Builders of robot cells need a pneumatic three-jaw centric gripper that picks heavy machined parts by their bores. It enters the bore with its jaws drawn in, spreads them together to centre the part, and must keep gripping if the air fails.

It bolts to the customer's adapter plate on a 90 mm circle: three screws 120° apart, M8 from behind or M6 right through from the front, with two 5 mm dowels opposite each other and a 70 mm spigot. Each finger takes two M6 screws 20 mm apart on 10 mm centring sleeves. Air comes through G1/8 fittings or, without hoses, through M5 ports in the mounting face. The cell supplies the valve, the stop circuit and the position switches, either M8 inductive (1.5 mm range) or 4 mm round magnetic.

This is a premium product: accuracy and force come before price. The maker is a precision machine shop. The volume pays for no casting or moulding tools, and one fitter assembles each unit by hand.

| Target | Value |
|---|---|
| Volume | 500 a year |
| Stroke | 5 mm a jaw |
| Outward grip at 6 bar | 1,900 N a jaw, 45 mm above the finger seat |
| Load along the centre line | 2,000 N on one jaw |
| Workpiece | 20 kg held by friction (coefficient 0.1), safety at least 2 with air on |
| Outward grip without air | at least 1,400 N in all |
| Air supply | 4 to 6.5 bar; jaws must draw in fully at 4 bar |
| Opening speed | 50 mm/s a jaw |
| Repeatability | 0.02 mm |
| Envelope, jaws open, no fingers | 145 mm circle, 90 mm along the centre line |
| Mass | at most 2.2 kg |
| Surroundings | 5 to 80 °C, dry, light dust |

**Design reasoning**

**What the workpiece asks**

A 20 kg part weighs 196 N. Three jaws at 1,900 N press with 5,700 N, and friction of 0.1 turns that into 570 N, 2.9 times the weight. The harder case is leverage: the force acts 45 mm above the finger seat, so the jaw tries to tip in its guide.

**One movement for three jaws**

| Choice | Option | Sized at the brief's limits | Result |
|---|---|---|---|
| Drive | A cylinder for each jaw | 1,900 N / 0.6 MPa needs a 64 mm bore; with a 21 mm jaw above it, 5 mm of height is left for all walls | Out; the jaws would also need synchronising |
| | One piston, three bell cranks | A pivot and two sliding ends for each jaw | Out: their clearances add to the centring error |
| | One piston, one wedge with three hooks | One sliding joint a jaw, which pushes and pulls | Chosen |
| Piston stroke | 8 mm | Needs a bore of about 101 mm, across the screws on the 90 mm circle | Out |
| | 16 mm | Only 1.5 mm of hook stays in the jaw at the rear | Out |
| | 12 mm | 5.5 mm of hook stays in the jaw | Chosen |
| Grip without air | Check valve | Holds only while every seal is tight | Out |
| | One large spring | 7 mm wire, solid at 38 mm; the room is 30 mm | Out |
| | Three nested springs | The outer is solid at about 25 mm | Chosen |

**Force from piston to finger**

The ramp rises 5 in 12, or 22.6°. Without friction the ratio is 2.4. With a friction coefficient of 0.1 it is 1 / tan(22.6° + 5.7°) = 1.86, and friction in the tipped guide takes about another 0.38 of the finger force. So 5,700 N at the fingers needs 5,700 × 1.38 / 1.86 = 4,230 N on the wedge, plus about 100 N for the seals. The springs give 1,330 N of it. Air must give 3,000 N, which at 6 bar is 5,000 mm²: an 80 mm bore. The through-screws leave 1.6 mm of wall beside it, so it can hardly grow.

**Springs that fit under the piston**

The springs are 70 × 5.6, 55 × 4.5 and 42 × 3.2 mm (outside diameter × wire). By Gd⁴/8D³n they total 28.8 N/mm. Preloaded by 46 mm they give 1,330 N with the jaws open, and 1,670 N after the 12 mm stroke. To draw the jaws in at 4 bar, the ring round the 16 mm stem gives 4,825 mm² × 0.4 MPa = 1,930 N. After springs and seal drag, 160 N is left. Each spring sits on its own shoulder in cover and piston. The middle one is left-handed.

**A guide that takes the leverage**

With the jaws open, the finger force acts 53.5 mm above the middle of the hook: 1,900 × 53.5 = 102 N·m. About 42 mm of jaw is in the guide, so the reactions stand some 28 mm apart at 3.6 kN each. One rib a side would carry this at 24 N/mm² on average. Three ribs a side bring it to 11 N/mm², on ground steel against greased hard anodising. The jaws are case-hardened. The housing is aluminium: in steel it would add about 1.1 kg and break the mass limit.

**Keeping the wedge straight**

Wedge and piston share two bearings 22 mm apart: three ground pads between the hooks, which slide on noses in the housing with 0.03 mm play, and a PTFE guide ring on the piston. The stem passes a 16.2 mm hole and touches only its seal. At the front stop, 3,270 N of air at 6.5 bar and 1,330 N of spring land on a 30 mm boss. It reaches 2 mm under the noses, so the load goes into them and the 2 mm floor of the wedge's room doesn't carry it alone.

**Air and switches**

Each G1/8 port meets a passage that runs on to a plugged M5 port in the mounting face. Port A feeds the spring room and opens the jaws; B feeds the front of the bore. At 120 mm/s the piston draws 603 cm³/s through the 2.8 mm feed hole, about 98 m/s. A third M5 port lets purge air into the wedge's room.

The gripper has no wiring. Brackets hold M8 switches behind the jaws. An adjustable cam on each jaw passes 0.7 mm from the switch, while the jaw itself stays 2.2 mm away, beyond its range. Two magnets in the piston face two slots for 4 mm switches. Both kinds have to be tried; the cam's tab is smaller than a standard target. Three front bores seat an optional pressure piece.

**Pieces for 500 a year**

Nothing is cast. The main pieces come from bar, with shapes that cutters and grinding wheels can reach.

| Piece | Material | Process |
|---|---|---|
| Housing | aluminium 7075-T6 | turned, milled on an indexer, hard anodised |
| Spring cover, piston | aluminium 7075-T6 | turned, milled, hard anodised |
| Jaws (3) | 16MnCr5 | milled, case-hardened, ground, blackened; gashes between the ribs let the wheel run out |
| Wedge | 16MnCr5 | turned, milled, case-hardened, ground |
| Springs (3) | spring steel | coiled, ends ground, peened, preset |
| Front plate | stainless 304 | laser-cut, countersunk |
| Cover catches (2) | stainless 304 | laser-cut, countersunk |
| Sensor brackets (3) | acetal | milled, slit |
| Switch cams (3) | 11SMnPb30 | milled, blackened |
| Nameplate | PC foil | die-cut |

Screws, pins, plugs, magnets, NBR seals and guide strip are bought.

**Going together**

1. Fit the stem seal and pins, then slide each jaw into the guide it was ground for.
2. Draw the jaws 3.7 mm beyond open and lower the wedge from the front. Over its last 9 mm the hooks pull the jaws in.
3. Screw on the front plate, which backs the wedge, and fit the cams.
4. Fit magnets, seal and guide ring to the piston, push it in, hold its angle by two unequal pin holes and tighten its M8 screw to 20 N·m.
5. Lay in passage rings and springs. Press the cover home through 46 mm and tighten eight M4 screws. Lay the two catches into their pockets across the joint and fix each with an M3 screw.
6. Add brackets, purge plug and nameplate.

**Check against the brief**

| Target | Verdict |
|---|---|
| 500 a year | No casting or moulding tools; the hours for two a day aren't worked out yet |
| Stroke 5 mm | Met: 12 mm × 5/12 |
| 1,900 N a jaw | To be tested: about 1,900 N calculated with jaws open, no margin; the spring order must guarantee 1,330 N |
| 2,000 N along the centre line | Met: about 3 N/mm² on the ribs; with the finger's leverage 14 on average and 25 at the ends, against about 480 yield of 7075-T6 |
| 20 kg, safety 2 | To be tested with the grip: 2.9 at 6 bar and 2.2 at 4 bar calculated |
| 1,400 N without air | To be tested: 1,650 N calculated |
| Draws in at 4 bar | To be tested: 160 N to spare, so the order must also keep the springs below 1,830 N closed |
| 50 mm/s, 0.02 mm | To be tested; the wedge's 0.03 mm play may have to shrink |
| 145 mm circle, 90 mm | Met: 129.5 mm over the jaws' corners, 79.3 mm |
| 2.2 kg | Met: about 1.95 kg |
| Mounting, fingers, ports | Met: M8 threads, 6.8 mm through for M6, and 5 H7 dowel holes on 90 mm; 70 mm recess; M6 at 20 mm, 10 mm sleeve seats; G1/8, M5 |
| 5 to 80 °C, light dust | To be tested; the guides may need wipers |
| Premium price | Not costed |

These are the trade-offs and open points:

- Springs alone give about 165 N of friction at 0.1, less than the 196 N of a 20 kg part. It would drop when the air fails, so fingers for any part over 7 kg must also hold it by shape: up to there, the brief's 1,400 N holds with a safety of 2. This stays open: the buyer must say whether such fingers will do, or allow a larger mounting circle for stronger springs and a larger piston.
- The springs work against gripping from outside: at 6 bar only 2,895 − 1,670 = 1,225 N is left on the piston with the jaws closed.
- The cover may be opened only in a press. When its screws leave their threads, the springs still push with over 1,000 N. So two catches lie across its joint with the housing. With all eight screws out the cover rises 0.2 mm and hangs on them, with about 67 N/mm² on their shoulders, and the springs jam them in their pockets until a press takes the load. Catches taken out before the screws protect nobody. That hazard isn't closed: they must be locked against removal outside the press, and the service instructions must put them last.
- The springs are highly stressed, an estimated 850 to 910 MPa, and need peening and presetting. Our coiler does neither, so I order them from a spring maker who does both, as makers of valve springs do. The springs' fatigue life and loss of force at 80 °C must be worked out before release.
- The guides have no wipers, and jaws can't be swapped between guides.
- The spring room has to be filled with air at every opening.

design.py (build123d, millimetres) builds the pieces and their assembly, and ends with product, the parts list, where each made piece names the folder of its shop programs. Its other words: bodies: what moves as one, the first standing still; joins: how the copies of a body hold; joints: a tree, each at 0 in the pose drawn; flexible: thin and springy; stops: copies that meet at the end of a range; loops: pins that close a linkage; springs: their two ends; order: each copy with the way it comes from, and how far; show: about six seconds of the product at work; stands: false if it is held, hung or bolted down; mounted: what a wall, door or bench holds; along: threaded on before the wire is fixed; part_of: the larger machine; yearly: how many are made in a year; spec: the ratings, loads, sizes and flows of such a product; aside: pushed off its place meanwhile; drives: what moves each axis; tools: tool points with their payload. Part 1 of 2:

FILE: design.py
"""Pneumatic three-jaw centric gripper: size 100, 5 mm a jaw, springs that keep an internal grip.

In each main piece's own frame z runs along the centre line toward the jaw face, and angles are seen from that face; in the sensor bracket's, the switch cam's and the cover catch's z points outward along a radius.
Heights of the housing count from its joint with the spring cover. The jaws stand open.
"""
from math import atan2, cos, degrees, pi, radians, sin, tan

from build123d import *


# Threads: pitch and tap drill; clearance hole and countersink (ISO 273, ISO 10642)
PITCH = {2.5: 0.45, 3: 0.5, 4: 0.7, 5: 0.8, 6: 1.0, 8: 1.25}
TAP_DRILL = {2.5: 2.05, 3: 2.5, 4: 3.3, 5: 4.2, 6: 5.0, 8: 6.8}
CLEARANCE = {2.5: 2.9, 3: 3.4, 4: 4.5, 8: 8.5}
SUNK_HEAD = 2.24
LEAD_IN, EDGE, REAM_RUN_OUT = 0.3, 0.3, 0.6

# Motion
JAW_ANGLES = (90, 210, 330)
SIDE_ANGLES = (30, 150, 270)
JAW_STROKE = 5
PISTON_STROKE = 12
RAMP_ANGLE = degrees(atan2(JAW_STROKE, PISTON_STROKE))

# Housing, outside
CORNER_D, CORNER_CHAMFER = 120, 0.8
BARREL_D, BARREL_BLEND = 100, 2
FLANGE_Z, HEAD_Z, HOUSING_H = 20, 33, 52
FLANGE_FLAT, HEAD_FLAT = 50.5, 45
BEVEL_H, BEVEL_ANGLE = 8, 30
RECESS_D, RECESS_DEPTH = 41.6, 2
FRONT_BORE_R, FRONT_BORE_D, FRONT_BORE_DEPTH = 29, 12.5, 18  # seats of the optional pressure piece
FRONT_SEAT_D, FRONT_SEAT_DEPTH = 14, 2.5
LOCK_Z, LOCK_M = 37, 4  # threads for the screws that lock the pressure piece
CORNER_HOLE_Z, CORNER_HOLE_Y, CORNER_HOLE_M, CORNER_HOLE_DEPTH = 28, 10, 3, 6  # accessory threads
LABEL_AT, LABEL_L, LABEL_W, LABEL_T, LABEL_PLAY = (20.5, -34), 24, 9.5, 0.5, 0.2

# Mounting face: PCD 90, M6 screws from the front or M8 from the rear, two dowels 5 H7
MOUNT_R, MOUNT_M, MOUNT_THREAD = 45, 8, 16
SCALLOP_D, SCALLOP_MOUTH_D, SCALLOP_STEP_Z = 11, 11.5, 39.5
DOWEL_ANGLES, DOWEL_D, DOWEL_DEPTH = (0, 180), 5, 8
PIN_L, PIN_IN_HOUSING, PIN_IN_COVER, PIN_PRESS, PIN_PLAY = 16, 9, 7.2, 0.02, 0.03
SPIGOT_D, SPIGOT_DEPTH = 70, 1.2
FIXTURE_ANGLES, FIXTURE_D, FIXTURE_DEPTH = (78, 135), 4.2, 5

# Multi-tooth guide
GUIDE_W, GUIDE_ROOT_W, GUIDE_FLOOR = 18.3, 25.8, 31.8
JAW_W, JAW_OVER_RIBS, JAW_Z, JAW_H = 18, 25.5, 32, 21
RIB_COUNT, RIB_FIRST, RIB_PITCH, RIB_TIP, RIB_FLANK = 3, 2.7, 4.6, 1, 15
RIB_PLAY = 0.05  # over and under each rib; hard anodising leaves 0.07 of the two together
RIB_HEIGHTS = [RIB_FIRST + k * RIB_PITCH for k in range(RIB_COUNT)]
GASH_W = 2.4  # run-out for the grinding wheel between two ribs
GASH_HEIGHTS = [z + RIB_PITCH / 2 for z in RIB_HEIGHTS[:-1]]
RIB_LEAD_ANGLE, RIB_LEAD_OVERRUN = 30, 0.25  # lead-in round the jaw's inner end
CHANNEL_W, CHANNEL_DEPTH = 7, 1.5  # for the cam's tab, and for the cutter of the lowest flanks

# Jaw; finger seat: two M6 at 20 mm with seats for 10 mm centring sleeves
JAW_START, PAD_START, JAW_END, PAD_H, JAW_EDGE = 11.5, 26, 63.5, 3.2, 0.3
FINGER_FIRST, FINGER_PITCH, FINGER_M, FINGER_DEPTH = 32.5, 20, 6, 11
FINGER_HOLES = (FINGER_FIRST, FINGER_FIRST + FINGER_PITCH)
SLEEVE_D, SLEEVE_DEPTH = 10, 3

# Wedge hook; thicknesses are square to the ramp
WEDGE_Z, WEDGE_H, RAMP_TOP, WEDGE_REACH, WEDGE_LEAD = 39.5, 10, 19, 22.5, 0.6
HOOK_W, HOOK_T, NECK_W, LIP_T = 14, 4, 7, 4
HOOK_PLAY, SIDE_PLAY, LIP_GAP, WEDGE_FILLET = 0.03, 0.2, 0.5, 3
HOOK_ENTRY = 3.7  # with the jaws this far beyond open, each hook's foot stands over its T-slot with 0.6 to spare either way
WEDGE_ROOM_FLOOR, WEDGE_ROOM_REACH, WEDGE_ROOM_CORNER = 27, 25, 4.5
STEM_D, STEM_PLAY, STEM_L, STEM_LEAD, STEM_LEAD_ANGLE = 16, 0.03, 25, 1.5, 20
STEM_M, STEM_THREAD, PISTON_SCREW_L = 8, 16, 20
BONDED_BORE, BONDED_D, BONDED_T = 8.7, 14, 1  # under the piston screw's head, so that no air passes along its hole

# Wedge and piston have two bearings, 22 mm apart: three ground pads between the hooks, which slide on the noses between the guides,
# and the piston's guide ring. The stem touches only its seal
NOSE_R, NOSE_LEAD, PAD_PLAY = 13, 0.5, 0.03
GUIDE_RING_W, GUIDE_RING_T, GUIDE_RING_PLAY, GUIDE_RING_GAP = 2.5, 1.55, 0.1, 3  # ISO 10766 strip
GUIDE_GROOVE_Z, GUIDE_GROOVE_W = 5.1, 2.6
STEM_HOLE_D = 16.2

# Cylinder and piston: at 4 bar the ring round the stem gives 1,930 N, 260 N more than the springs with the jaws closed;
# the two seals, greased and squeezed as lightly as is usual for air, drag about 100 N
BORE_D, BORE_DEPTH, BORE_LEAD, BORE_LEAD_ANGLE = 80, 25, 1.2, 20
BOSS_D, BOSS_Z = 30, 21  # it stands on the end wall, holds the stem seal and stops the piston; it reaches under the noses, which take that load
PISTON_PLAY, PISTON_GAP, RIM_H, HUB_H = 0.4, 0.5, 8.5, 8
PISTON_Z = BORE_DEPTH - PISTON_GAP - RIM_H
STOP_D, STOP_Z, PILOT_Z = BOSS_D + 2 * PISTON_GAP, BOSS_Z - PISTON_Z, WEDGE_Z - STEM_L - PISTON_Z
PISTON_CORD, PISTON_GROOVE_D, PISTON_GROOVE_Z, PISTON_GROOVE_W = 2.62, 75.2, 1.2, 3
GUIDE_GROOVE_D = BORE_D - GUIDE_RING_PLAY - 2 * GUIDE_RING_T
STEM_CORD, STEM_GROOVE_D, STEM_GROOVE_Z, STEM_GROOVE_W = 1.78, 19.15, 22.75, 2.5
MAGNET_R, MAGNET_D, MAGNET_T, MAGNET_PLAY, MAGNET_SPREAD = 34, 5, 2, 0.1, 6
CLOCK_R, CLOCK_DS, CLOCK_DEPTH = 12, (3, 4), 5  # pin holes in the hub, by which the piston is turned and held; the small one points at the magnets

# Spring cover and springs
COVER_H, COVER_EDGE = 26.3, 0.4
COVER_SCREW_R, COVER_SCREW_M, COVER_SCREW_L, COVER_SCREW_THREAD = 43.75, 4, 35, 10
COVER_SCREW_ANGLES = [a for right in (67, 18, -13, -63) for a in (right, 180 - right)]
# Two catches lie across the joint. With the cover screws out, the cover rises by twice their play and hangs on them; the springs then jam them in their pockets
CATCH_ANGLES, CATCH_R = (127, 307), 47
CATCH_W, CATCH_NECK, CATCH_HEAD, CATCH_PITCH, CATCH_CORNER, CATCH_PLAY = 12, 5, 9, 17, 1.5, 0.1
# The cover's collar stands in the bore, carries the cover seal and stops the piston
COLLAR_D, COLLAR_H = BORE_D - 0.2, PISTON_Z - PISTON_STROKE
COVER_RING_D, RING_CORD, RING_GROOVE_D, RING_GROOVE_Z, RING_GROOVE_W = 77, 1.5, 77.6, 1.2, 2
# Each spring has its own shoulder in cover and piston: the wall round the outer one, a step in the middle one, the hub in the inner one.
# The inner spring stands on the steps, and the piston's is high, to stiffen its web
SEAT_INNER_D, SEAT_STEP_D, SEAT_OUTER_D, SEAT_CORNER = 34.2, 44.6, 72, 1
ROOM_DEPTH, COVER_SEAT_DEPTH, COVER_STEP, PISTON_SEAT_DEPTH, PISTON_STEP = 14.5, 7.7, 2.5, 4, 3.5
SPRING_Z = -ROOM_DEPTH - COVER_SEAT_DEPTH
SPRING_FITTED = PISTON_Z + PISTON_SEAT_DEPTH - SPRING_Z
INNER_Z, INNER_FITTED = SPRING_Z + COVER_STEP, SPRING_FITTED - COVER_STEP - PISTON_STEP
SPRING_PRELOAD = 46  # the three give 1,330 N with the jaws open and 1,670 N with them closed
OUTER_SPRING_D, OUTER_WIRE, OUTER_COILS = 70, 5.6, 2.5
MIDDLE_SPRING_D, MIDDLE_WIRE, MIDDLE_COILS = 55, 4.5, 3.5
INNER_SPRING_D, INNER_WIRE, INNER_COILS = 42, 3.2, 4

# Air: main ports G1/8 (ISO 228), direct and purge ports M5. A opens the jaws, B closes them
PORT_A, PORT_B, PORT_Z = 255, 285, 10
PORT_D, PORT_PITCH, PORT_DRILL, PORT_THREAD, PORT_DEPTH = 9.73, 0.907, 8.8, 6.6, 8
PORT_FACE_R, PORT_FACE_D = 49.3, 16
RELIEF_L, RELIEF_W, RELIEF_H = 13.4, 8, 3.5  # at each port's floor: it keeps the passage open past a fitting or a plug
PASSAGE_R, PASSAGE_D, PASSAGE_RING_D, DIRECT_R = 45, 3.4, 4, 44
PASSAGE_SEAT_D, PASSAGE_SEAT_DEPTH = PASSAGE_RING_D + 2 * RING_CORD, 1.15
FEED_D, FEED_Z, FEED_ANGLE = 2.8, -4, 35  # slanted hole from the spring room into passage A
FEED_L = (PASSAGE_R - SEAT_OUTER_D / 2) / cos(radians(FEED_ANGLE))
WINDOW_D, WINDOW_W = 20, 3  # slit from passage B into the cylinder, beyond the piston seal's track
WINDOW_R, WINDOW_Z = PASSAGE_R - WINDOW_D / 2, BORE_DEPTH - WINDOW_W
PASSAGE_DEPTHS = {PORT_A: PORT_Z, PORT_B: BORE_DEPTH + 1}
PLUG_M, PLUG_L, PLUG_THREAD = 5, 5, 6.5
COVER_PASSAGE_DEPTH = COVER_H - PLUG_THREAD - 0.8
PURGE_SIDE, PURGE_Y, PURGE_Z, PURGE_D, PURGE_DEPTH = 150, -9, 29, 3.8, 36.5

# Seats for M8 inductive switches and for 4 mm magnetic switches
SENSOR_R, SENSOR_D, SENSOR_HOLE_D, SENSOR_NOTCH_D = 50, 8, 8.2, 13
SENSOR_WINDOW_D, SENSOR_LIP = 6, 0.5  # a switch (Sn 1.5) pushed home on this lip stands 0.7 from the cam's tab and 2.2 from the jaw
SENSOR_STOP_Z = GUIDE_FLOOR - CHANNEL_DEPTH - SENSOR_LIP
BRACKET_SEAT, BRACKET_T, BRACKET_W, BRACKET_H, BRACKET_CORNER, BRACKET_PLAY, BRACKET_SLIT = 45.3, 11.2, 20, 16, 2.5, 0.2, 1.2
BRACKET_M, BRACKET_SCREW_L, BRACKET_THREAD = 2.5, 14, 3.5
BRACKET_SCREW_Y, BRACKET_SCREW_PITCH = 6.5, 7.5
FIXING_HOLES = [(BRACKET_SCREW_Y, (BRACKET_H + side * BRACKET_SCREW_PITCH) / 2) for side in (-1, 1)]
CLAMP_HOLE = (-BRACKET_SCREW_Y, BRACKET_H / 2)
BRACKET_HOLES = [*FIXING_HOLES, CLAMP_HOLE]
SLOT_ANGLE, SLOT_Y, SLOT_R, SLOT_D, SLOT_DEPTH = 48, 3, 43.5, 4.2, 30
SLOT_NECK, SLOT_NECK_END, SLOT_MOUTH, SLOT_MOUTH_R = 3, 28, 4, 46.5
SLOT_NOTCH_W, SLOT_NOTCH_R, SLOT_NOTCH_CORNER = 11, 41.4, 2.5

# Switch cam, in a pocket under the jaw's end
POCKET_START, POCKET_W, POCKET_H, POCKET_CORNER = 45.5, 12.6, 7, 2.5
CAM_L, CAM_W, CAM_H, TAB_W, TAB_T, TAB_H = 8, 12.4, 6.8, 6.6, 1.2, 1.5
CAM_X = SENSOR_R - TAB_T / 2
CAM_SCREW_Y, CAM_SCREW_Z = 2.7, CAM_H / 2
CAM_CLAMP_M, CAM_CLAMP_L, CAM_CLAMP_THREAD, CAM_SET_M, CAM_SET_L = 2.5, 20, 5, 3, 12
# The clamp screw's thread runs through into a relief, which takes the screw's tip wherever in the stroke the cam is set
CAM_RELIEF_D, CAM_RELIEF_DEPTH = 6, 5.5
CAM_RELIEF_X = POCKET_START - CAM_CLAMP_THREAD - CAM_RELIEF_D / 2

# Front plate
PLATE_D, PLATE_T, PLATE_SCREW_R, PLATE_SCREW_M, PLATE_SCREW_L, PLATE_SCREW_THREAD = 41, 2.5, 16, 3, 6, 4.25
PLATE_Z = HOUSING_H - RECESS_DEPTH


def polar(radius, angle):
    return radius * cos(radians(angle)), radius * sin(radians(angle))


def facing(angle, radius, y=0, z=0):
    """A place whose z axis points outward along a radius; its x lies across, its y along the centre line."""
    return Rot(0, 0, angle) * Plane.YZ.offset(radius).location * Pos(y, z)


def from_rear(radius, angle, z=0):
    """A place whose z axis points to the rear."""
    return Location((*polar(radius, angle), z), (180, 0, 0))


def slot_places():
    """Where the rounds of the two C-slots open to the rear."""
    return [Rot(0, 0, SLOT_ANGLE) * Location((SLOT_R, y, 0), (180, 0, 0)) for y in (-SLOT_Y, SLOT_Y)]


def feed_place():
    """Where the slanted hole leaves the spring room; it runs down the -z axis."""
    return facing(PORT_A, SEAT_OUTER_D / 2, z=FEED_Z) * Rot(180 + FEED_ANGLE, 0, 0)


def ramp(base_z):
    """Across the ramp of the jaw on +x, for a piece whose origin is at base_z: x leaves the ramp, z runs up along it."""
    return Plane((RAMP_TOP, 0, WEDGE_Z + WEDGE_H - base_z), x_dir=(cos(radians(RAMP_ANGLE)), 0, sin(radians(RAMP_ANGLE))),
                 z_dir=(-sin(radians(RAMP_ANGLE)), 0, cos(radians(RAMP_ANGLE))))


def rib_half(y):
    """Half the thickness of a jaw's rib at y from the jaw's middle."""
    return RIB_TIP / 2 + (JAW_OVER_RIBS / 2 - y) * tan(radians(RIB_FLANK))


def toothed(width, over_teeth, bottom, top, play=0):
    """Corners of the guide's section, as (y, height over the jaw's underside)."""
    side = [(width / 2, bottom)]
    for z in RIB_HEIGHTS:
        for y, way in ((width / 2, -1), (over_teeth / 2, -1), (over_teeth / 2, 1), (width / 2, 1)):
            side.append((y, z + way * (rib_half(y) + play)))
    side.append((width / 2, top))
    return side + [(-y, z) for y, z in reversed(side)]


def inner_end(z):
    """Where the jaw's slanted inner end lies on x, at z over its underside."""
    return RAMP_TOP - (HOOK_T + LIP_T) / cos(radians(RAMP_ANGLE)) + (WEDGE_Z + WEDGE_H - JAW_Z - z) * tan(radians(RAMP_ANGLE))


def jaw_outline(grow):
    """The jaw's section, grown on its sides, flanks and underside."""
    return toothed(JAW_W + 2 * grow, JAW_OVER_RIBS + 2 * grow, -grow, JAW_H + 1, grow)


def catch_outline(play=0):
    """Two heads, one on each side of the joint, and the neck between them."""
    with Locations((0, -CATCH_PITCH / 2), (0, CATCH_PITCH / 2)):
        RectangleRounded(CATCH_W + 2 * play, CATCH_HEAD + 2 * play, CATCH_CORNER)
    Rectangle(CATCH_NECK + 2 * play, CATCH_PITCH)


def drill_depth(m, thread):
    """A blind hole is drilled 1.5 pitches and a little deeper than it is tapped."""
    return round(thread + 1.5 * PITCH[m] + 0.1, 1)


def tapped_hole(m, thread):
    Hole(m / 2, thread)
    Hole(TAP_DRILL[m] / 2, drill_depth(m, thread))


def led_in_hole(d, depth):
    Hole(d / 2, depth)
    Cone(d / 2, d / 2 + LEAD_IN, LEAD_IN, align=(Align.CENTER, Align.CENTER, Align.MAX), mode=Mode.SUBTRACT)


def reamed_hole(d, depth):
    led_in_hole(d, depth)
    Hole(round(d - 0.2, 1) / 2, depth + REAM_RUN_OUT)


def sunk_hole(m, depth):
    CounterSinkHole(CLEARANCE[m] / 2, SUNK_HEAD * m / 2, depth, 90)


def housing_outline():
    """Half section of the turned housing, as (radius, z)."""
    barrel, corner, bore, stem, recess = BARREL_D / 2, CORNER_D / 2, BORE_D / 2, STEM_HOLE_D / 2, RECESS_D / 2
    return [(bore + BORE_LEAD * tan(radians(BORE_LEAD_ANGLE)), 0), (barrel, 0), (barrel, FLANGE_Z - BARREL_BLEND),
            (barrel + BARREL_BLEND, FLANGE_Z), (corner - EDGE, FLANGE_Z), (corner, FLANGE_Z + EDGE), (corner, HOUSING_H - CORNER_CHAMFER),
            (corner - CORNER_CHAMFER, HOUSING_H), (recess + EDGE, HOUSING_H), (recess, HOUSING_H - EDGE), (recess, PLATE_Z), (stem, PLATE_Z),
            (stem, BOSS_Z + LEAD_IN), (stem + LEAD_IN, BOSS_Z), (BOSS_D / 2, BOSS_Z), (BOSS_D / 2, BORE_DEPTH), (bore, BORE_DEPTH), (bore, BORE_LEAD)]


def make_housing():
    with BuildPart() as housing:
        with BuildSketch(Plane.XZ):
            Polygon(*housing_outline(), align=None)
            with Locations((0, STEM_GROOVE_Z)):
                Rectangle(STEM_GROOVE_D / 2, STEM_GROOVE_W, align=Align.MIN, mode=Mode.SUBTRACT)
        revolve(axis=Axis.Z)

        # Three stepped and bevelled sides
        for angle in SIDE_ANGLES:
            with BuildSketch(Plane.XZ.rotated((0, 0, angle))):
                Polygon((FLANGE_FLAT, 0), (CORNER_D, 0), (CORNER_D, HOUSING_H),
                        (HEAD_FLAT - BEVEL_H * tan(radians(BEVEL_ANGLE)), HOUSING_H), (HEAD_FLAT, HOUSING_H - BEVEL_H),
                        (HEAD_FLAT, HEAD_Z), (FLANGE_FLAT - EDGE, HEAD_Z), (FLANGE_FLAT, HEAD_Z - EDGE), align=None)
            extrude(amount=CORNER_D / 2, both=True, mode=Mode.SUBTRACT)

        # Toothed guides, which meet in the centre
        for angle in JAW_ANGLES:
            with BuildSketch(facing(angle, 0, z=JAW_Z)):
                Polygon(*toothed(GUIDE_W, GUIDE_ROOT_W, GUIDE_FLOOR - JAW_Z, JAW_H, RIB_PLAY), align=None)
                with Locations((0, HOUSING_H - JAW_Z)):
                    Trapezoid(GUIDE_W + 2 * EDGE, EDGE, 45, rotation=180, align=(Align.CENTER, Align.MIN))
            extrude(amount=CORNER_D / 2, mode=Mode.SUBTRACT)

        # Room for the wedge, the noses that guide it, and channels for the cams' tabs
        with BuildSketch(Plane.XY.offset(GUIDE_FLOOR)):
            with PolarLocations((WEDGE_ROOM_REACH - WEDGE_ROOM_CORNER) / 2, 3, JAW_ANGLES[0]):
                RectangleRounded(WEDGE_ROOM_REACH + WEDGE_ROOM_CORNER, GUIDE_W, WEDGE_ROOM_CORNER)
        extrude(amount=WEDGE_ROOM_FLOOR - GUIDE_FLOOR, mode=Mode.SUBTRACT)
        for angle in SIDE_ANGLES:
            with BuildSketch(Plane.XZ.rotated((0, 0, angle))):
                Polygon((0, WEDGE_ROOM_FLOOR), (NOSE_R, WEDGE_ROOM_FLOOR), (NOSE_R, PLATE_Z - NOSE_LEAD), (NOSE_R + NOSE_LEAD, PLATE_Z),
                        (0, PLATE_Z), align=None)
            extrude(amount=GUIDE_W / 2, both=True, mode=Mode.SUBTRACT)
        with BuildSketch(Plane.XY.offset(GUIDE_FLOOR)):
            with PolarLocations(CORNER_D / 2, 3, JAW_ANGLES[0]):
                Rectangle(CORNER_D, CHANNEL_W)
        extrude(amount=-CHANNEL_DEPTH, mode=Mode.SUBTRACT)
        with Locations((0, 0, WEDGE_ROOM_FLOOR)):
            led_in_hole(STEM_HOLE_D, 1)

        # Jaw face: front bores, mounting holes, nameplate recess
        with Locations((0, 0, HOUSING_H)), PolarLocations(FRONT_BORE_R, 3, SIDE_ANGLES[0]):
            led_in_hole(FRONT_SEAT_D, FRONT_SEAT_DEPTH)
            with Locations((0, 0, -FRONT_SEAT_DEPTH)):
                led_in_hole(FRONT_BORE_D, FRONT_BORE_DEPTH - FRONT_SEAT_DEPTH)
        with Locations((0, 0, HOUSING_H)), PolarLocations(MOUNT_R, 3, SIDE_ANGLES[0]):
            CounterBoreHole(SCALLOP_D / 2, SCALLOP_MOUTH_D / 2, HOUSING_H - SCALLOP_STEP_Z, HOUSING_H - HEAD_Z)
            with Locations((0, 0, HEAD_Z - HOUSING_H)):
                led_in_hole(TAP_DRILL[MOUNT_M], HEAD_Z)
        with Locations((0, 0, PLATE_Z)), PolarLocations(PLATE_SCREW_R, 3, SIDE_ANGLES[0]):
            tapped_hole(PLATE_SCREW_M, PLATE_SCREW_THREAD)
        with BuildSketch(Plane.XY.offset(HOUSING_H)):
            with Locations(LABEL_AT):
                SlotOverall(LABEL_L + 2 * LABEL_PLAY, LABEL_W + 2 * LABEL_PLAY)
        extrude(amount=-LABEL_T, mode=Mode.SUBTRACT)
        with Locations(*[facing(a, MOUNT_R - SCALLOP_D / 2, z=LOCK_Z) for a in SIDE_ANGLES]):
            Hole(LOCK_M / 2, MOUNT_R - SCALLOP_D / 2 - FRONT_BORE_R)

        # Joint face: cover screws, centring pins, bores for the inductive switches
        with Locations(*[from_rear(COVER_SCREW_R, a) for a in COVER_SCREW_ANGLES]):
            tapped_hole(COVER_SCREW_M, COVER_SCREW_THREAD)
        with Locations(*[from_rear(MOUNT_R, a) for a in DOWEL_ANGLES]):
            reamed_hole(DOWEL_D - PIN_PRESS, PIN_IN_HOUSING)
        with Locations(*[from_rear(SENSOR_R, a) for a in JAW_ANGLES]):
            CounterBoreHole(SENSOR_WINDOW_D / 2, SENSOR_HOLE_D / 2, SENSOR_STOP_Z, GUIDE_FLOOR)

        # The housing's half of the catch pockets
        for angle in CATCH_ANGLES:
            with BuildSketch(facing(angle, CATCH_R)):
                catch_outline(CATCH_PLAY)
            extrude(amount=CORNER_D / 2 - CATCH_R, mode=Mode.SUBTRACT)

        # Corners: bracket pockets with their threads, and accessory threads
        for angle in JAW_ANGLES:
            with BuildSketch(facing(angle, BRACKET_SEAT)):
                RectangleRounded(BRACKET_W + BRACKET_PLAY, 2 * BRACKET_H + BRACKET_PLAY, BRACKET_CORNER)
            extrude(amount=BRACKET_T, mode=Mode.SUBTRACT)
            with Locations(*[facing(angle, BRACKET_SEAT, *hole) for hole in BRACKET_HOLES]):
                tapped_hole(BRACKET_M, BRACKET_THREAD)
            with Locations(*[facing(angle, CORNER_D / 2, y, CORNER_HOLE_Z) for y in (-CORNER_HOLE_Y, CORNER_HOLE_Y)]):
                tapped_hole(CORNER_HOLE_M, CORNER_HOLE_DEPTH)

        # C-slots for the magnetic switches
        for radius, width, end in ((SLOT_R, SLOT_NECK, SLOT_NECK_END), (SLOT_MOUTH_R, SLOT_MOUTH, HEAD_Z)):
            with BuildSketch(facing(SLOT_ANGLE, radius)):
                with Locations((-SLOT_Y, 0), (SLOT_Y, 0)):
                    SlotCenterToCenter(2 * end, width, rotation=90)
            extrude(amount=CORNER_D / 2 - radius, mode=Mode.SUBTRACT)
        with Locations(*slot_places()):
            Hole(SLOT_D / 2, SLOT_DEPTH)

        # Main ports, their passages to the cover, and the slit from B into the front of the bore
        with Locations(*[facing(a, PORT_FACE_R, z=PORT_Z) for a in (PORT_A, PORT_B)]):
            Cylinder(PORT_FACE_D / 2, BARREL_BLEND, align=(Align.CENTER, Align.CENTER, Align.MIN), mode=Mode.SUBTRACT)
            Hole(PORT_D / 2, PORT_THREAD)
            Hole(PORT_DRILL / 2, PORT_DEPTH)
        for angle, depth in PASSAGE_DEPTHS.items():
            with BuildSketch(facing(angle, PORT_FACE_R - PORT_DEPTH, z=PORT_Z)):
                SlotOverall(RELIEF_L, RELIEF_W, rotation=90)
            extrude(amount=RELIEF_H, mode=Mode.SUBTRACT)
            with Locations(from_rear(PASSAGE_R, angle)):
                CounterBoreHole(PASSAGE_D / 2, PASSAGE_SEAT_D / 2, PASSAGE_SEAT_DEPTH, depth)
        with Locations((*polar(WINDOW_R, PORT_B), WINDOW_Z + WINDOW_W / 2)):
            Cylinder(WINDOW_D / 2, WINDOW_W, mode=Mode.SUBTRACT)

        # Purge port into the wedge's room
        with Locations(facing(PURGE_SIDE, FLANGE_FLAT, PURGE_Y, PURGE_Z)):
            tapped_hole(PLUG_M, PLUG_THREAD)
            CounterSinkHole(PURGE_D / 2, PLUG_M / 2 + EDGE, PURGE_DEPTH, 90)
    return housing.part


def make_spring_cover():
    """Its origin lies in the joint with the housing."""
    with BuildPart() as cover:
        Cylinder(BARREL_D / 2, COVER_H, align=(Align.CENTER, Align.CENTER, Align.MAX))
        chamfer(cover.edges().filter_by(GeomType.CIRCLE), COVER_EDGE)
        with Locations(from_rear(0, 0, -COVER_H)):
            Hole(SPIGOT_D / 2, SPIGOT_DEPTH)

        # Collar with the seal groove
        with BuildSketch(Plane.XZ) as collar:
            Rectangle(COLLAR_D / 2, COLLAR_H, align=Align.MIN)
            chamfer(collar.vertices().group_by(Axis.Y)[-1].sort_by(Axis.X)[-1], LEAD_IN)
            with Locations((RING_GROOVE_D / 2, RING_GROOVE_Z)):
                Rectangle(RING_CORD, RING_GROOVE_W, align=Align.MIN, mode=Mode.SUBTRACT)
        revolve(axis=Axis.Z)

        # Spring room and its stepped seat
        with Locations((0, 0, COLLAR_H)):
            led_in_hole(SEAT_OUTER_D, COLLAR_H + ROOM_DEPTH)
        with BuildSketch(Plane.XZ) as seat:
            hub, step, wall = SEAT_INNER_D / 2, SEAT_STEP_D / 2, SEAT_OUTER_D / 2
            Polygon((hub, -ROOM_DEPTH), (hub, INNER_Z), (step, INNER_Z), (step, SPRING_Z), (wall, SPRING_Z), (wall, -ROOM_DEPTH), align=None)
            floors = seat.vertices().group_by(Axis.Y)
            fillet([*floors[0], floors[1].sort_by(Axis.X)[0]], SEAT_CORNER)
        revolve(axis=Axis.Z, mode=Mode.SUBTRACT)

        # Notches that let the switches in from the rear
        with BuildSketch():
            with PolarLocations(SENSOR_R, 3, JAW_ANGLES[0]):
                Circle(SENSOR_NOTCH_D / 2)
            with PolarLocations(BARREL_D / 2, 1, SLOT_ANGLE):
                RectangleRounded(BARREL_D - 2 * SLOT_NOTCH_R, SLOT_NOTCH_W, SLOT_NOTCH_CORNER)
        extrude(amount=-COVER_H, mode=Mode.SUBTRACT)

        # Mounting face
        with Locations(*[from_rear(COVER_SCREW_R, a, -COVER_H) for a in COVER_SCREW_ANGLES]):
            sunk_hole(COVER_SCREW_M, COVER_H)
        with Locations(*[from_rear(MOUNT_R, a, -COVER_H) for a in SIDE_ANGLES]):
            CounterBoreHole(TAP_DRILL[MOUNT_M] / 2, MOUNT_M / 2, MOUNT_THREAD, COVER_H)
        with Locations(*[from_rear(MOUNT_R, a, -COVER_H) for a in DOWEL_ANGLES]):
            reamed_hole(DOWEL_D, DOWEL_DEPTH)
        with Locations(*[from_rear(MOUNT_R, a, -COVER_H) for a in FIXTURE_ANGLES]):
            Hole(FIXTURE_D / 2, FIXTURE_DEPTH)
        with Locations(*[polar(MOUNT_R, a) for a in DOWEL_ANGLES]):
            reamed_hole(DOWEL_D + PIN_PLAY, PIN_IN_COVER)

        # The cover's half of the catch pockets, with the threads for their screws
        for angle in CATCH_ANGLES:
            with BuildSketch(facing(angle, CATCH_R)):
                catch_outline(CATCH_PLAY)
            extrude(amount=CORNER_D / 2 - CATCH_R, mode=Mode.SUBTRACT)
        with Locations(*[facing(a, CATCH_R, z=-CATCH_PITCH / 2) for a in CATCH_ANGLES]):
            tapped_hole(PLATE_SCREW_M, PLATE_SCREW_THREAD)

        # Direct ports, and the hole from passage A into the spring room
        with Locations(*[from_rear(DIRECT_R, a, -COVER_H) for a in (PORT_A, PORT_B)]):
            tapped_hole(PLUG_M, PLUG_THREAD)
        with Locations(*[polar(PASSAGE_R, a) for a in (PORT_A, PORT_B)]):
            Hole(PASSAGE_D / 2, COVER_PASSAGE_DEPTH)
        with Locations(feed_place()):
            Hole(FEED_D / 2, FEED_L)
    return cover.part


def make_jaw():
    """It runs along +x; its origin is on the centre line, level with its underside."""
    with BuildPart() as jaw:
        with BuildSketch(Plane.YZ.offset(JAW_START)):
            Polygon(*toothed(JAW_W, JAW_OVER_RIBS, 0, JAW_H), align=None)
            with Locations(*[(side * JAW_OVER_RIBS / 2, z) for side in (-1, 1) for z in GASH_HEIGHTS]):
                Rectangle(JAW_OVER_RIBS - JAW_W, GASH_W, mode=Mode.SUBTRACT)
        extrude(amount=JAW_END - JAW_START)

        # The step that runs under the front plate
        with Locations((PAD_START, 0, JAW_H)):
            Box(PAD_START, JAW_W, PAD_H, align=(Align.MAX, Align.CENTER, Align.MAX), mode=Mode.SUBTRACT)
        chamfer(jaw.edges().group_by(Axis.Z)[-1], JAW_EDGE)

        # Slanted inner end, with a lead-in round body and ribs
        lead = (LEAD_IN + RIB_LEAD_OVERRUN) / tan(radians(RIB_LEAD_ANGLE))
        for shift, grow in ((0, -LEAD_IN), (lead, RIB_LEAD_OVERRUN), (JAW_END, RIB_LEAD_OVERRUN)):
            with BuildSketch(Plane((inner_end(0) + shift, 0, 0), x_dir=(0, 1, 0), z_dir=ramp(JAW_Z).x_dir)):
                Polygon(*[(y, z / cos(radians(RAMP_ANGLE))) for y, z in jaw_outline(grow)], align=None)
        loft(ruled=True, mode=Mode.INTERSECT)

        # T-slot for the wedge's hook
        with BuildSketch(ramp(JAW_Z)):
            Rectangle(HOOK_T, HOOK_W + 2 * SIDE_PLAY, align=(Align.MAX, Align.CENTER))
            Rectangle(HOOK_T + 2 * LIP_T, NECK_W + 2 * SIDE_PLAY, align=(Align.MAX, Align.CENTER))
        extrude(amount=2 * JAW_H, both=True, mode=Mode.SUBTRACT)

        # Cam pocket, and the thread of the cam's clamp screw with its relief
        with BuildSketch():
            with Locations((JAW_END, 0)):
                RectangleRounded(2 * (JAW_END - POCKET_START), POCKET_W, POCKET_CORNER)
        extrude(amount=POCKET_H, mode=Mode.SUBTRACT)
        with Locations(Location((CAM_RELIEF_X, CAM_SCREW_Y, 0), (180, 0, 0))):
            Hole(CAM_RELIEF_D / 2, CAM_RELIEF_DEPTH)
        with Locations(facing(0, POCKET_START, CAM_SCREW_Y, CAM_SCREW_Z)):
            Hole(CAM_CLAMP_M / 2, POCKET_START - CAM_RELIEF_X)

        # Finger seats; the outer tap drill runs on into the pocket
        with Locations(*[(x, 0, JAW_H) for x in FINGER_HOLES]):
            led_in_hole(SLEEVE_D, SLEEVE_DEPTH)
            tapped_hole(FINGER_M, FINGER_DEPTH)
            with Locations((0, 0, -SLEEVE_DEPTH)):
                led_in_hole(FINGER_M, LEAD_IN)
        with Locations((FINGER_HOLES[1], 0, JAW_H)):
            Hole(TAP_DRILL[FINGER_M] / 2, JAW_H - POCKET_H)
    return jaw.part


def make_wedge():
    """Its first arm points along +x; its origin is where the stem leaves the head."""
    with BuildPart() as wedge:
        with BuildSketch() as star:
            with PolarLocations(WEDGE_REACH / 2, 3):
                Rectangle(WEDGE_REACH, HOOK_W)
            RegularPolygon(NOSE_R - PAD_PLAY, 3, major_radius=False)
            with PolarLocations(WEDGE_REACH, 3):
                Rectangle(WEDGE_REACH, HOOK_W, align=(Align.MIN, Align.CENTER), mode=Mode.SUBTRACT)
            fillet(star.vertices().sort_by_distance((0, 0, 0))[:6], WEDGE_FILLET)
        extrude(amount=WEDGE_H)

        # Lead-in at the foot of hooks and pads
        chamfer(wedge.edges().group_by(Axis.Z)[0], WEDGE_LEAD)
        chamfer(wedge.edges().group_by(Axis.Z)[-1], EDGE)

        # On each arm the ramp, and behind it two grooves for the jaw's lips
        for angle in (0, 120, 240):
            with BuildSketch(Rot(0, 0, angle) * ramp(WEDGE_Z).location):
                with Locations((-HOOK_PLAY, 0)):
                    Rectangle(WEDGE_H, 2 * HOOK_W, align=(Align.MIN, Align.CENTER))
                with Locations(*[(HOOK_PLAY - HOOK_T, side * (NECK_W + JAW_W / 2) / 2) for side in (-1, 1)]):
                    Rectangle(LIP_T + LIP_GAP + HOOK_PLAY, JAW_W / 2, align=(Align.MAX, Align.CENTER))
            extrude(amount=2 * WEDGE_H, both=True, mode=Mode.SUBTRACT)

        # Stem, with a lead-in for its seal
        stem = (STEM_D - STEM_PLAY) / 2
        with BuildSketch(Plane.XZ):
            Polygon((0, 0), (0, -STEM_L), (stem - STEM_LEAD * tan(radians(STEM_LEAD_ANGLE)), -STEM_L),
                    (stem, STEM_LEAD - STEM_L), (stem, 0), align=None)
        revolve(axis=Axis.Z)
        with Locations(from_rear(0, 0, -STEM_L)):
            tapped_hole(STEM_M, STEM_THREAD)
    return wedge.part


def make_piston():
    """Its origin is in the rear face of its rim."""
    with BuildPart() as piston:
        with BuildSketch(Plane.XZ) as section:
            Rectangle((BORE_D - PISTON_PLAY) / 2, RIM_H, align=Align.MIN)
            chamfer(section.vertices().group_by(Axis.X)[-1], EDGE)
            Rectangle(SEAT_INNER_D / 2, HUB_H, align=(Align.MIN, Align.MAX))
            chamfer(section.vertices().group_by(Axis.Y)[0].sort_by(Axis.X)[-1], SEAT_CORNER)

            # Grooves for seal and guide ring, and the stepped seat of the springs
            for floor_d, z, width in ((PISTON_GROOVE_D, PISTON_GROOVE_Z, PISTON_GROOVE_W), (GUIDE_GROOVE_D, GUIDE_GROOVE_Z, GUIDE_GROOVE_W)):
                with Locations((floor_d / 2, z)):
                    Rectangle(PISTON_CORD, width, align=Align.MIN, mode=Mode.SUBTRACT)
            for inner_d, floor in ((SEAT_INNER_D, PISTON_SEAT_DEPTH - PISTON_STEP), (SEAT_STEP_D, PISTON_SEAT_DEPTH)):
                with Locations((inner_d / 2, floor)):
                    RectangleRounded((SEAT_OUTER_D - inner_d) / 2, HUB_H, SEAT_CORNER, align=(Align.MIN, Align.MAX), mode=Mode.SUBTRACT)
        revolve(axis=Axis.Z)
        with Locations((0, 0, RIM_H)):
            Hole(STOP_D / 2, RIM_H - STOP_Z)
        with Locations((0, 0, STOP_Z)):
            led_in_hole(STEM_D, STOP_Z - PILOT_Z)
            Hole(CLEARANCE[STEM_M] / 2)
        for hole_d, angle in clock_holes():
            with Locations(from_rear(CLOCK_R, angle, -HUB_H)):
                led_in_hole(hole_d, CLOCK_DEPTH)
        with Locations(*[(*at, RIM_H) for at in magnet_places()]):
            Hole((MAGNET_D + MAGNET_PLAY) / 2, MAGNET_T)
    return piston.part


def clock_holes():
    """Diameter and angle of the two pin holes in the piston's hub."""
    return zip(CLOCK_DS, (SLOT_ANGLE, SLOT_ANGLE + 180))


def magnet_places():
    """One magnet faces each C-slot."""
    return [polar(MAGNET_R, SLOT_ANGLE + side * MAGNET_SPREAD) for side in (-1, 1)]


def make_front_plate():
    with BuildPart() as plate:
        with BuildSketch():
            Circle(PLATE_D / 2)
        extrude(amount=PLATE_T)
        with Locations((0, 0, PLATE_T)), PolarLocations(PLATE_SCREW_R, 3, SIDE_ANGLES[0]):
            sunk_hole(PLATE_SCREW_M, PLATE_T)
    return plate.part


def make_cover_catch():
    """Cut from the front plate's sheet; y runs along the centre line, and the screw holds its head in the cover."""
    with BuildPart() as catch:
        with BuildSketch():
            catch_outline()
        extrude(amount=PLATE_T)
        with Locations((0, -CATCH_PITCH / 2, PLATE_T)):
            sunk_hole(PLATE_SCREW_M, PLATE_T)
    return catch.part


def make_sensor_bracket():
    """It stands on its seat, z = 0; the switch runs through it along y. Two screws fix it, the third draws the slit shut."""
    with BuildPart() as bracket:
        with BuildSketch() as outline:
            Rectangle(BRACKET_W, BRACKET_H, align=(Align.CENTER, Align.MIN))
            fillet(outline.vertices().group_by(Axis.Y)[-1], BRACKET_CORNER)
        extrude(amount=BRACKET_T)
        with BuildSketch(Plane.XZ):
            with Locations((0, SENSOR_R - BRACKET_SEAT)):
                Circle(SENSOR_D / 2)
                Rectangle(BRACKET_W, BRACKET_SLIT, align=(Align.MAX, Align.CENTER))
        extrude(amount=-BRACKET_H, mode=Mode.SUBTRACT)
        with Locations(*[(*hole, BRACKET_T) for hole in BRACKET_HOLES]):
            sunk_hole(BRACKET_M, BRACKET_T)
    return bracket.part


def make_switch_cam():
    """The setting screw holds it off the pocket's end, the other screw draws it tight. They run along z; the tab points to -y."""
    with BuildPart() as cam:
        Box(CAM_W, CAM_H, CAM_L, align=(Align.CENTER, Align.MIN, Align.MIN))
        Box(TAB_W, TAB_H, TAB_T, align=(Align.CENTER, Align.MAX, Align.MIN))
        with Locations((CAM_SCREW_Y, CAM_SCREW_Z, CAM_L)):
            sunk_hole(CAM_CLAMP_M, CAM_L)
        with Locations((-CAM_SCREW_Y, CAM_SCREW_Z, CAM_L)):
            Hole(CAM_SET_M / 2)
    return cam.part


def make_nameplate():
    with BuildPart() as label:
        with BuildSketch():
            SlotOverall(LABEL_L, LABEL_W)
        extrude(amount=LABEL_T)
    return label.part


def spring(outer_d, wire, fitted):
    with BuildPart() as coil:
        with BuildSketch():
            Circle(outer_d / 2)
            Circle(outer_d / 2 - wire, mode=Mode.SUBTRACT)
        extrude(amount=fitted)
    return coil.part


def make_outer_spring():
    return spring(OUTER_SPRING_D, OUTER_WIRE, SPRING_FITTED)


def make_middle_spring():
    return spring(MIDDLE_SPRING_D, MIDDLE_WIRE, SPRING_FITTED)


def make_inner_spring():
    return spring(INNER_SPRING_D, INNER_WIRE, INNER_FITTED)


# Bought parts
def hex_socket(key, depth, top=0):
    with BuildSketch(Plane.XY.offset(top)) as socket:
        RegularPolygon(key / 2, 6, major_radius=False)
    extrude(socket.sketch, amount=-depth, mode=Mode.SUBTRACT)


def make_sunk_screw(m, length):
    """ISO 10642"""
    head, tip = SUNK_HEAD * m / 2, m / 10
    with BuildPart() as screw:
        with BuildSketch(Plane.XZ):
            Polygon((0, 0), (0, -length), (m / 2 - tip, -length), (m / 2, tip - length), (m / 2, m / 2 - head), (head, 0), align=None)
        revolve(axis=Axis.Z)
        hex_socket({2.5: 1.5, 3: 2, 4: 2.5}[m], 0.44 * m)
    return screw.part


def make_cap_screw(m, length, head=13, key=6):
    """ISO 4762"""
    with BuildPart() as screw:
        Cylinder(head / 2, m, align=(Align.CENTER, Align.CENTER, Align.MIN))
        Cylinder(m / 2, length, align=(Align.CENTER, Align.CENTER, Align.MAX))
        ends = screw.edges().filter_by(GeomType.CIRCLE).sort_by(Axis.Z)
        chamfer([ends[0], ends[-1]], 0.6)
        hex_socket(key, 0.55 * m, top=m)
    return screw.part


def make_set_screw(m, length):
    """ISO 4026"""
    with BuildPart() as screw:
        Cylinder(m / 2, length, align=(Align.CENTER, Align.CENTER, Align.MAX))
        chamfer(screw.edges().sort_by(Axis.Z)[0], 0.12 * m)
        hex_socket(m / 2, 0.39 * length)
    return screw.part


def make_pin(d, length):
    """ISO 2338 dowel, or a disc magnet"""
    with BuildPart() as pin:
        Cylinder(d / 2, length, align=(Align.CENTER, Align.CENTER, Align.MIN))
        chamfer(pin.edges().filter_by(GeomType.CIRCLE), min(d, length) / 10)
    return pin.part


def make_bonded_seal():
    """A steel ring with a rubber lip, drawn as pressed"""
    with BuildPart() as ring:
        Cylinder(BONDED_D / 2, BONDED_T, align=(Align.CENTER, Align.CENTER, Align.MIN))
        Hole(BONDED_BORE / 2)
    return ring.part


def make_guide_ring():
    """Guide strip, cut to length and laid round its groove"""
    with BuildPart() as ring:
        with BuildSketch():
            Circle(GUIDE_GROOVE_D / 2 + GUIDE_RING_T)
            Circle(GUIDE_GROOVE_D / 2, mode=Mode.SUBTRACT)
            Rectangle(BORE_D, GUIDE_RING_GAP, align=(Align.MIN, Align.CENTER), mode=Mode.SUBTRACT)
        extrude(amount=GUIDE_RING_W / 2, both=True)
    return ring.part


def make_o_ring(bore, cord):
    with BuildPart() as ring:
        Torus((bore + cord) / 2, cord / 2)
    return ring.part


def make_quad_ring(bore, cord):
    """Four-lobed ring, as stretched onto its seat"""
    lobe = 0.2 * cord
    with BuildPart() as ring:
        with BuildSketch(Plane.XZ):
            with Locations(((bore + cord) / 2, 0)):
                Rectangle(0.8 * cord, 0.8 * cord)
                with GridLocations(cord - 2 * lobe, cord - 2 * lobe, 2, 2):
                    Circle(lobe)
        revolve(axis=Axis.Z)
    return ring.part


LYING = Location((0, 0, FLANGE_FLAT), (90, 0, 0))


def point(radius, angle, z):
    return list((LYING * Pos(*polar(radius, angle), z)).position)


def way(outward, angle, forward=0):
    x, y = polar(outward, angle)
    return [x, -forward, y]

if __name__ == "__main__":
    jaw, cam, bracket, catch = make_jaw(), make_switch_cam(), make_sensor_bracket(), make_cover_catch()
    cover_screw = make_sunk_screw(COVER_SCREW_M, COVER_SCREW_L)
    plate_screw = make_sunk_screw(PLATE_SCREW_M, PLATE_SCREW_L)
    bracket_screw = make_sunk_screw(BRACKET_M, BRACKET_SCREW_L)
    cam_screw = make_sunk_screw(CAM_CLAMP_M, CAM_CLAMP_L)
    setting_screw, plug = make_set_screw(CAM_SET_M, CAM_SET_L), make_set_screw(PLUG_M, PLUG_L)
    pin, magnet = make_pin(DOWEL_D, PIN_L), make_pin(MAGNET_D, MAGNET_T)
    passage_ring = make_o_ring(PASSAGE_RING_D, RING_CORD)
    on_piston = LYING * Pos(0, 0, PISTON_Z)
    bracket_face = BRACKET_SEAT + BRACKET_T
    cam_axis = JAW_Z + CAM_SCREW_Z

    assembly = Compound(children=[
        LYING * make_housing(),  # Housing-1
        LYING * make_spring_cover(),  # Spring cover-1
        *[LYING * Rot(0, 0, a) * Pos(0, 0, JAW_Z) * jaw for a in JAW_ANGLES],  # Jaw
        LYING * Rot(0, 0, JAW_ANGLES[0]) * Pos(0, 0, WEDGE_Z) * make_wedge(),  # Wedge-1
        on_piston * make_piston(),  # Piston-1
        on_piston * from_rear(0, 0, -HUB_H) * make_bonded_seal(),  # Bonded seal-1
        on_piston * from_rear(0, 0, -HUB_H - BONDED_T) * make_cap_screw(STEM_M, PISTON_SCREW_L),  # Piston screw-1
        on_piston * Pos(0, 0, GUIDE_GROOVE_Z + GUIDE_GROOVE_W / 2) * make_guide_ring(),  # Guide ring-1
        *[on_piston * Pos(*at, RIM_H - MAGNET_T) * magnet for at in magnet_places()],  # Magnet
        on_piston * Pos(0, 0, PISTON_GROOVE_Z + PISTON_GROOVE_W / 2) * make_quad_ring(PISTON_GROOVE_D, PISTON_CORD),  # Piston seal-1
        LYING * Pos(0, 0, STEM_GROOVE_Z + STEM_GROOVE_W / 2) * make_quad_ring(STEM_GROOVE_D - 2 * STEM_CORD, STEM_CORD),  # Stem seal-1
        LYING * Pos(0, 0, RING_GROOVE_Z + RING_GROOVE_W / 2) * make_o_ring(COVER_RING_D, RING_CORD),  # Cover seal-1
        *[LYING * from_rear(PASSAGE_R, a, PASSAGE_SEAT_DEPTH - RING_CORD / 2) * passage_ring for a in (PORT_A, PORT_B)],  # Passage ring
        LYING * Pos(0, 0, SPRING_Z) * make_outer_spring(),  # Outer spring-1
        LYING * Pos(0, 0, SPRING_Z) * make_middle_spring(),  # Middle spring-1
        LYING * Pos(0, 0, INNER_Z) * make_inner_spring(),  # Inner spring-1
        *[LYING * from_rear(MOUNT_R, a, PIN_IN_HOUSING) * pin for a in DOWEL_ANGLES],  # Centring pin
        *[LYING * from_rear(COVER_SCREW_R, a, -COVER_H) * cover_screw for a in COVER_SCREW_ANGLES],  # Cover screw
        *[LYING * facing(a, CATCH_R) * catch for a in CATCH_ANGLES],  # Cover catch
        *[LYING * facing(a, CATCH_R + PLATE_T, z=-CATCH_PITCH / 2) * plate_screw for a in CATCH_ANGLES],  # Catch screw
        LYING * Pos(0, 0, PLATE_Z) * make_front_plate(),  # Front plate-1
        *[LYING * Pos(*polar(PLATE_SCREW_R, a), PLATE_Z + PLATE_T) * plate_screw for a in SIDE_ANGLES],  # Plate screw
        *[LYING * facing(a, BRACKET_SEAT) * bracket for a in JAW_ANGLES],  # Sensor bracket
        *[LYING * facing(a, bracket_face, *hole) * bracket_screw for a in JAW_ANGLES for hole in FIXING_HOLES],  # Bracket screw
        *[LYING * facing(a, bracket_face, *CLAMP_HOLE) * bracket_screw for a in JAW_ANGLES],  # Sensor clamp screw
        *[LYING * facing(a, CAM_X, z=JAW_Z) * cam for a in JAW_ANGLES],  # Switch cam
        *[LYING * facing(a, CAM_X + CAM_L, CAM_SCREW_Y, cam_axis) * cam_screw for a in JAW_ANGLES],  # Cam screw
        *[LYING * facing(a, POCKET_START + CAM_SET_L, -CAM_SCREW_Y, cam_axis) * setting_screw for a in JAW_ANGLES],  # Cam setting screw
        *[LYING * from_rear(DIRECT_R, a, LEAD_IN - COVER_H) * plug for a in (PORT_A, PORT_B)],  # Port plug
        LYING * facing(PURGE_SIDE, FLANGE_FLAT - LEAD_IN, PURGE_Y, PURGE_Z) * plug,  # Port plug-3
        LYING * Pos(*LABEL_AT, HOUSING_H - LABEL_T) * make_nameplate(),  # Nameplate-1
    ])

FRONT, REAR = way(0, 0, 1), way(0, 0, -1)
JAWS = list(enumerate(JAW_ANGLES, 1))
SPRINGS = {"Outer spring-1": (SPRING_Z, SPRING_FITTED), "Middle spring-1": (SPRING_Z, SPRING_FITTED), "Inner spring-1": (INNER_Z, INNER_FITTED)}
RATED_BAR, MOST_BAR = 6, 6.5
AIR_FORCE = round(RATED_BAR / 10 * pi / 4 * BORE_D ** 2)
JAW_FORCE, FINGER_ARM = 1900, 45
FINGER_MIDDLE = FINGER_FIRST + FINGER_PITCH / 2
HOOK_AT = RAMP_TOP + WEDGE_H / 2 * tan(radians(RAMP_ANGLE))


def copies(name, count):
    return [f"{name}-{n}" for n in range(1, count + 1)]


product = {
    "name": "Pneumatic three-jaw centric gripper, size 100, 5 mm a jaw, spring-held internal grip",
    "yearly": 500,
    "pieces": {
        "Housing": {"folder": "housing", "material": "aluminium 7075-T6", "finish": "#858466 anodised aluminium"},
        "Spring cover": {"folder": "spring_cover", "material": "aluminium 7075-T6", "finish": "#827c62 anodised aluminium"},
        "Jaw": {"folder": "jaw", "material": "case-hardening steel 16MnCr5", "finish": "blackened steel"},
        "Wedge": {"folder": "wedge", "material": "case-hardening steel 16MnCr5", "finish": "steel"},
        "Piston": {"folder": "piston", "material": "aluminium 7075-T6", "finish": "anodised aluminium"},
        "Front plate": {"folder": "front_plate", "material": "stainless steel 304", "finish": "stainless steel"},
        "Cover catch": {"folder": "cover_catch", "material": "stainless steel 304", "finish": "stainless steel"},
        "Sensor bracket": {"folder": "sensor_bracket", "material": "acetal (POM)", "finish": "#222326 plastic"},
        "Switch cam": {"folder": "switch_cam", "material": "free-cutting steel 11SMnPb30", "finish": "blackened steel"},
        "Nameplate": {"folder": "nameplate", "material": "PC", "finish": "#2f5fc4 plastic"},
        # The middle spring is left-handed. Their wire is chrome-silicon (EN 10270-2 VDSiCr), peened and preset, at 850 to 910 MPa
        "Outer spring": {"folder": "outer_spring", "material": "spring steel", "finish": "steel"},
        "Middle spring": {"folder": "middle_spring", "material": "spring steel", "finish": "steel"},
        "Inner spring": {"folder": "inner_spring", "material": "spring steel", "finish": "steel"},
        "Piston screw": {"bought": f"ISO4762 M{STEM_M}x{PISTON_SCREW_L}"},
        "Cover screw": {"bought": f"ISO10642 M{COVER_SCREW_M}x{COVER_SCREW_L}"},
        "Plate screw": {"bought": f"ISO10642 M{PLATE_SCREW_M}x{PLATE_SCREW_L}", "finish": "stainless steel"},
        "Catch screw": {"bought": f"ISO10642 M{PLATE_SCREW_M}x{PLATE_SCREW_L}", "finish": "stainless steel"},
        "Bracket screw": {"bought": f"ISO10642 M{BRACKET_M}x{BRACKET_SCREW_L}"},
        "Sensor clamp screw": {"bought": f"ISO10642 M{BRACKET_M}x{BRACKET_SCREW_L}"},  # it grips the user's switch, once one is in the bracket
        "Cam screw": {"bought": f"ISO10642 M{CAM_CLAMP_M}x{CAM_CLAMP_L}"},
        "Cam setting screw": {"bought": f"ISO4026 M{CAM_SET_M}x{CAM_SET_L}"},
        "Port plug": {"bought": f"ISO4026 M{PLUG_M}x{PLUG_L}"},
        "Centring pin": {"bought": f"ISO2338 {DOWEL_D}x{PIN_L}"},
        "Magnet": {"bought": f"MAGNET {MAGNET_D}x{MAGNET_T}"},  # neodymium of heat grade H, both the same way up
        "Cover seal": {"bought": f"ORING {COVER_RING_D}x{RING_CORD}", "material": "rubber NBR"},
        "Passage ring": {"bought": f"ORING {PASSAGE_RING_D}x{RING_CORD}", "material": "rubber NBR"},
        "Bonded seal": {"bought": f"bonded seal {BONDED_BORE} x {BONDED_D} x {BONDED_T}, steel with NBR lip", "finish": "zinc steel", "grams": 0.6},
        "Piston seal": {"bought": "quad ring NBR 72.69 x 2.62", "material": "rubber NBR", "finish": "black rubber", "grams": 1.6},
        "Guide ring": {"bought": f"guide strip ISO 10766 {GUIDE_RING_W} x {GUIDE_RING_T}, bronze-filled PTFE", "material": "PTFE", "finish": "#5b5142 plastic",
                       "grams": 2.9, "flexible": True},
        "Stem seal": {"bought": "quad ring NBR 15.6 x 1.78", "material": "rubber NBR", "finish": "black rubber", "grams": 0.2},
    },
    "bodies": {
        "housing": ["Housing-1"],
        "piston": ["Piston-1", "Wedge-1", "Piston screw-1", "Bonded seal-1", "Guide ring-1", "Piston seal-1", *copies("Magnet", 2)],
        **{f"jaw {n}": [f"Jaw-{n}", f"Switch cam-{n}", f"Cam screw-{n}", f"Cam setting screw-{n}"] for n, _ in JAWS},
    },
    "joins": [
        *[[name, "Housing-1", "press"] for name in copies("Centring pin", 2)],
        *[[name, "Piston-1", "glue"] for name in copies("Magnet", 2)],
        ["Nameplate-1", "Housing-1", "glue"],
        # Thread sealant on the plugs and medium threadlocker on the screws: all of them can be undone
        *[[name, "Spring cover-1", "glue"] for name in copies("Port plug", 2) + copies("Catch screw", 2)],
        ["Port plug-3", "Housing-1", "glue"],
        ["Piston screw-1", "Wedge-1", "glue"],
        *[[name, "Housing-1", "glue"] for name in copies("Cover screw", 8) + copies("Plate screw", 3) + copies("Bracket screw", 6)],
    ],
    "joints": [
        {"name": "piston", "type": "slide", "on": "housing", "moves": "piston", "at": point(0, 0, PISTON_Z + RIM_H / 2),
         "axis": FRONT, "range": [-PISTON_STROKE, 0]},
        *[{"name": f"jaw {n}", "type": "slide", "on": "housing", "moves": f"jaw {n}", "at": point(FINGER_FIRST, a, JAW_Z + RIB_HEIGHTS[1]),
           "axis": way(1, a), "range": [-JAW_STROKE, 0]} for n, a in JAWS],
    ],
    # Each hook of the wedge runs in the slanted T-slot of its jaw.
    "loops": [{"type": "slot", "between": [f"jaw {n}", "piston"], "at": point(HOOK_AT, a, WEDGE_Z + WEDGE_H / 2), "axis": way(1, a + 90),
               "along": way(-sin(radians(RAMP_ANGLE)), a, cos(radians(RAMP_ANGLE)))} for n, a in JAWS],
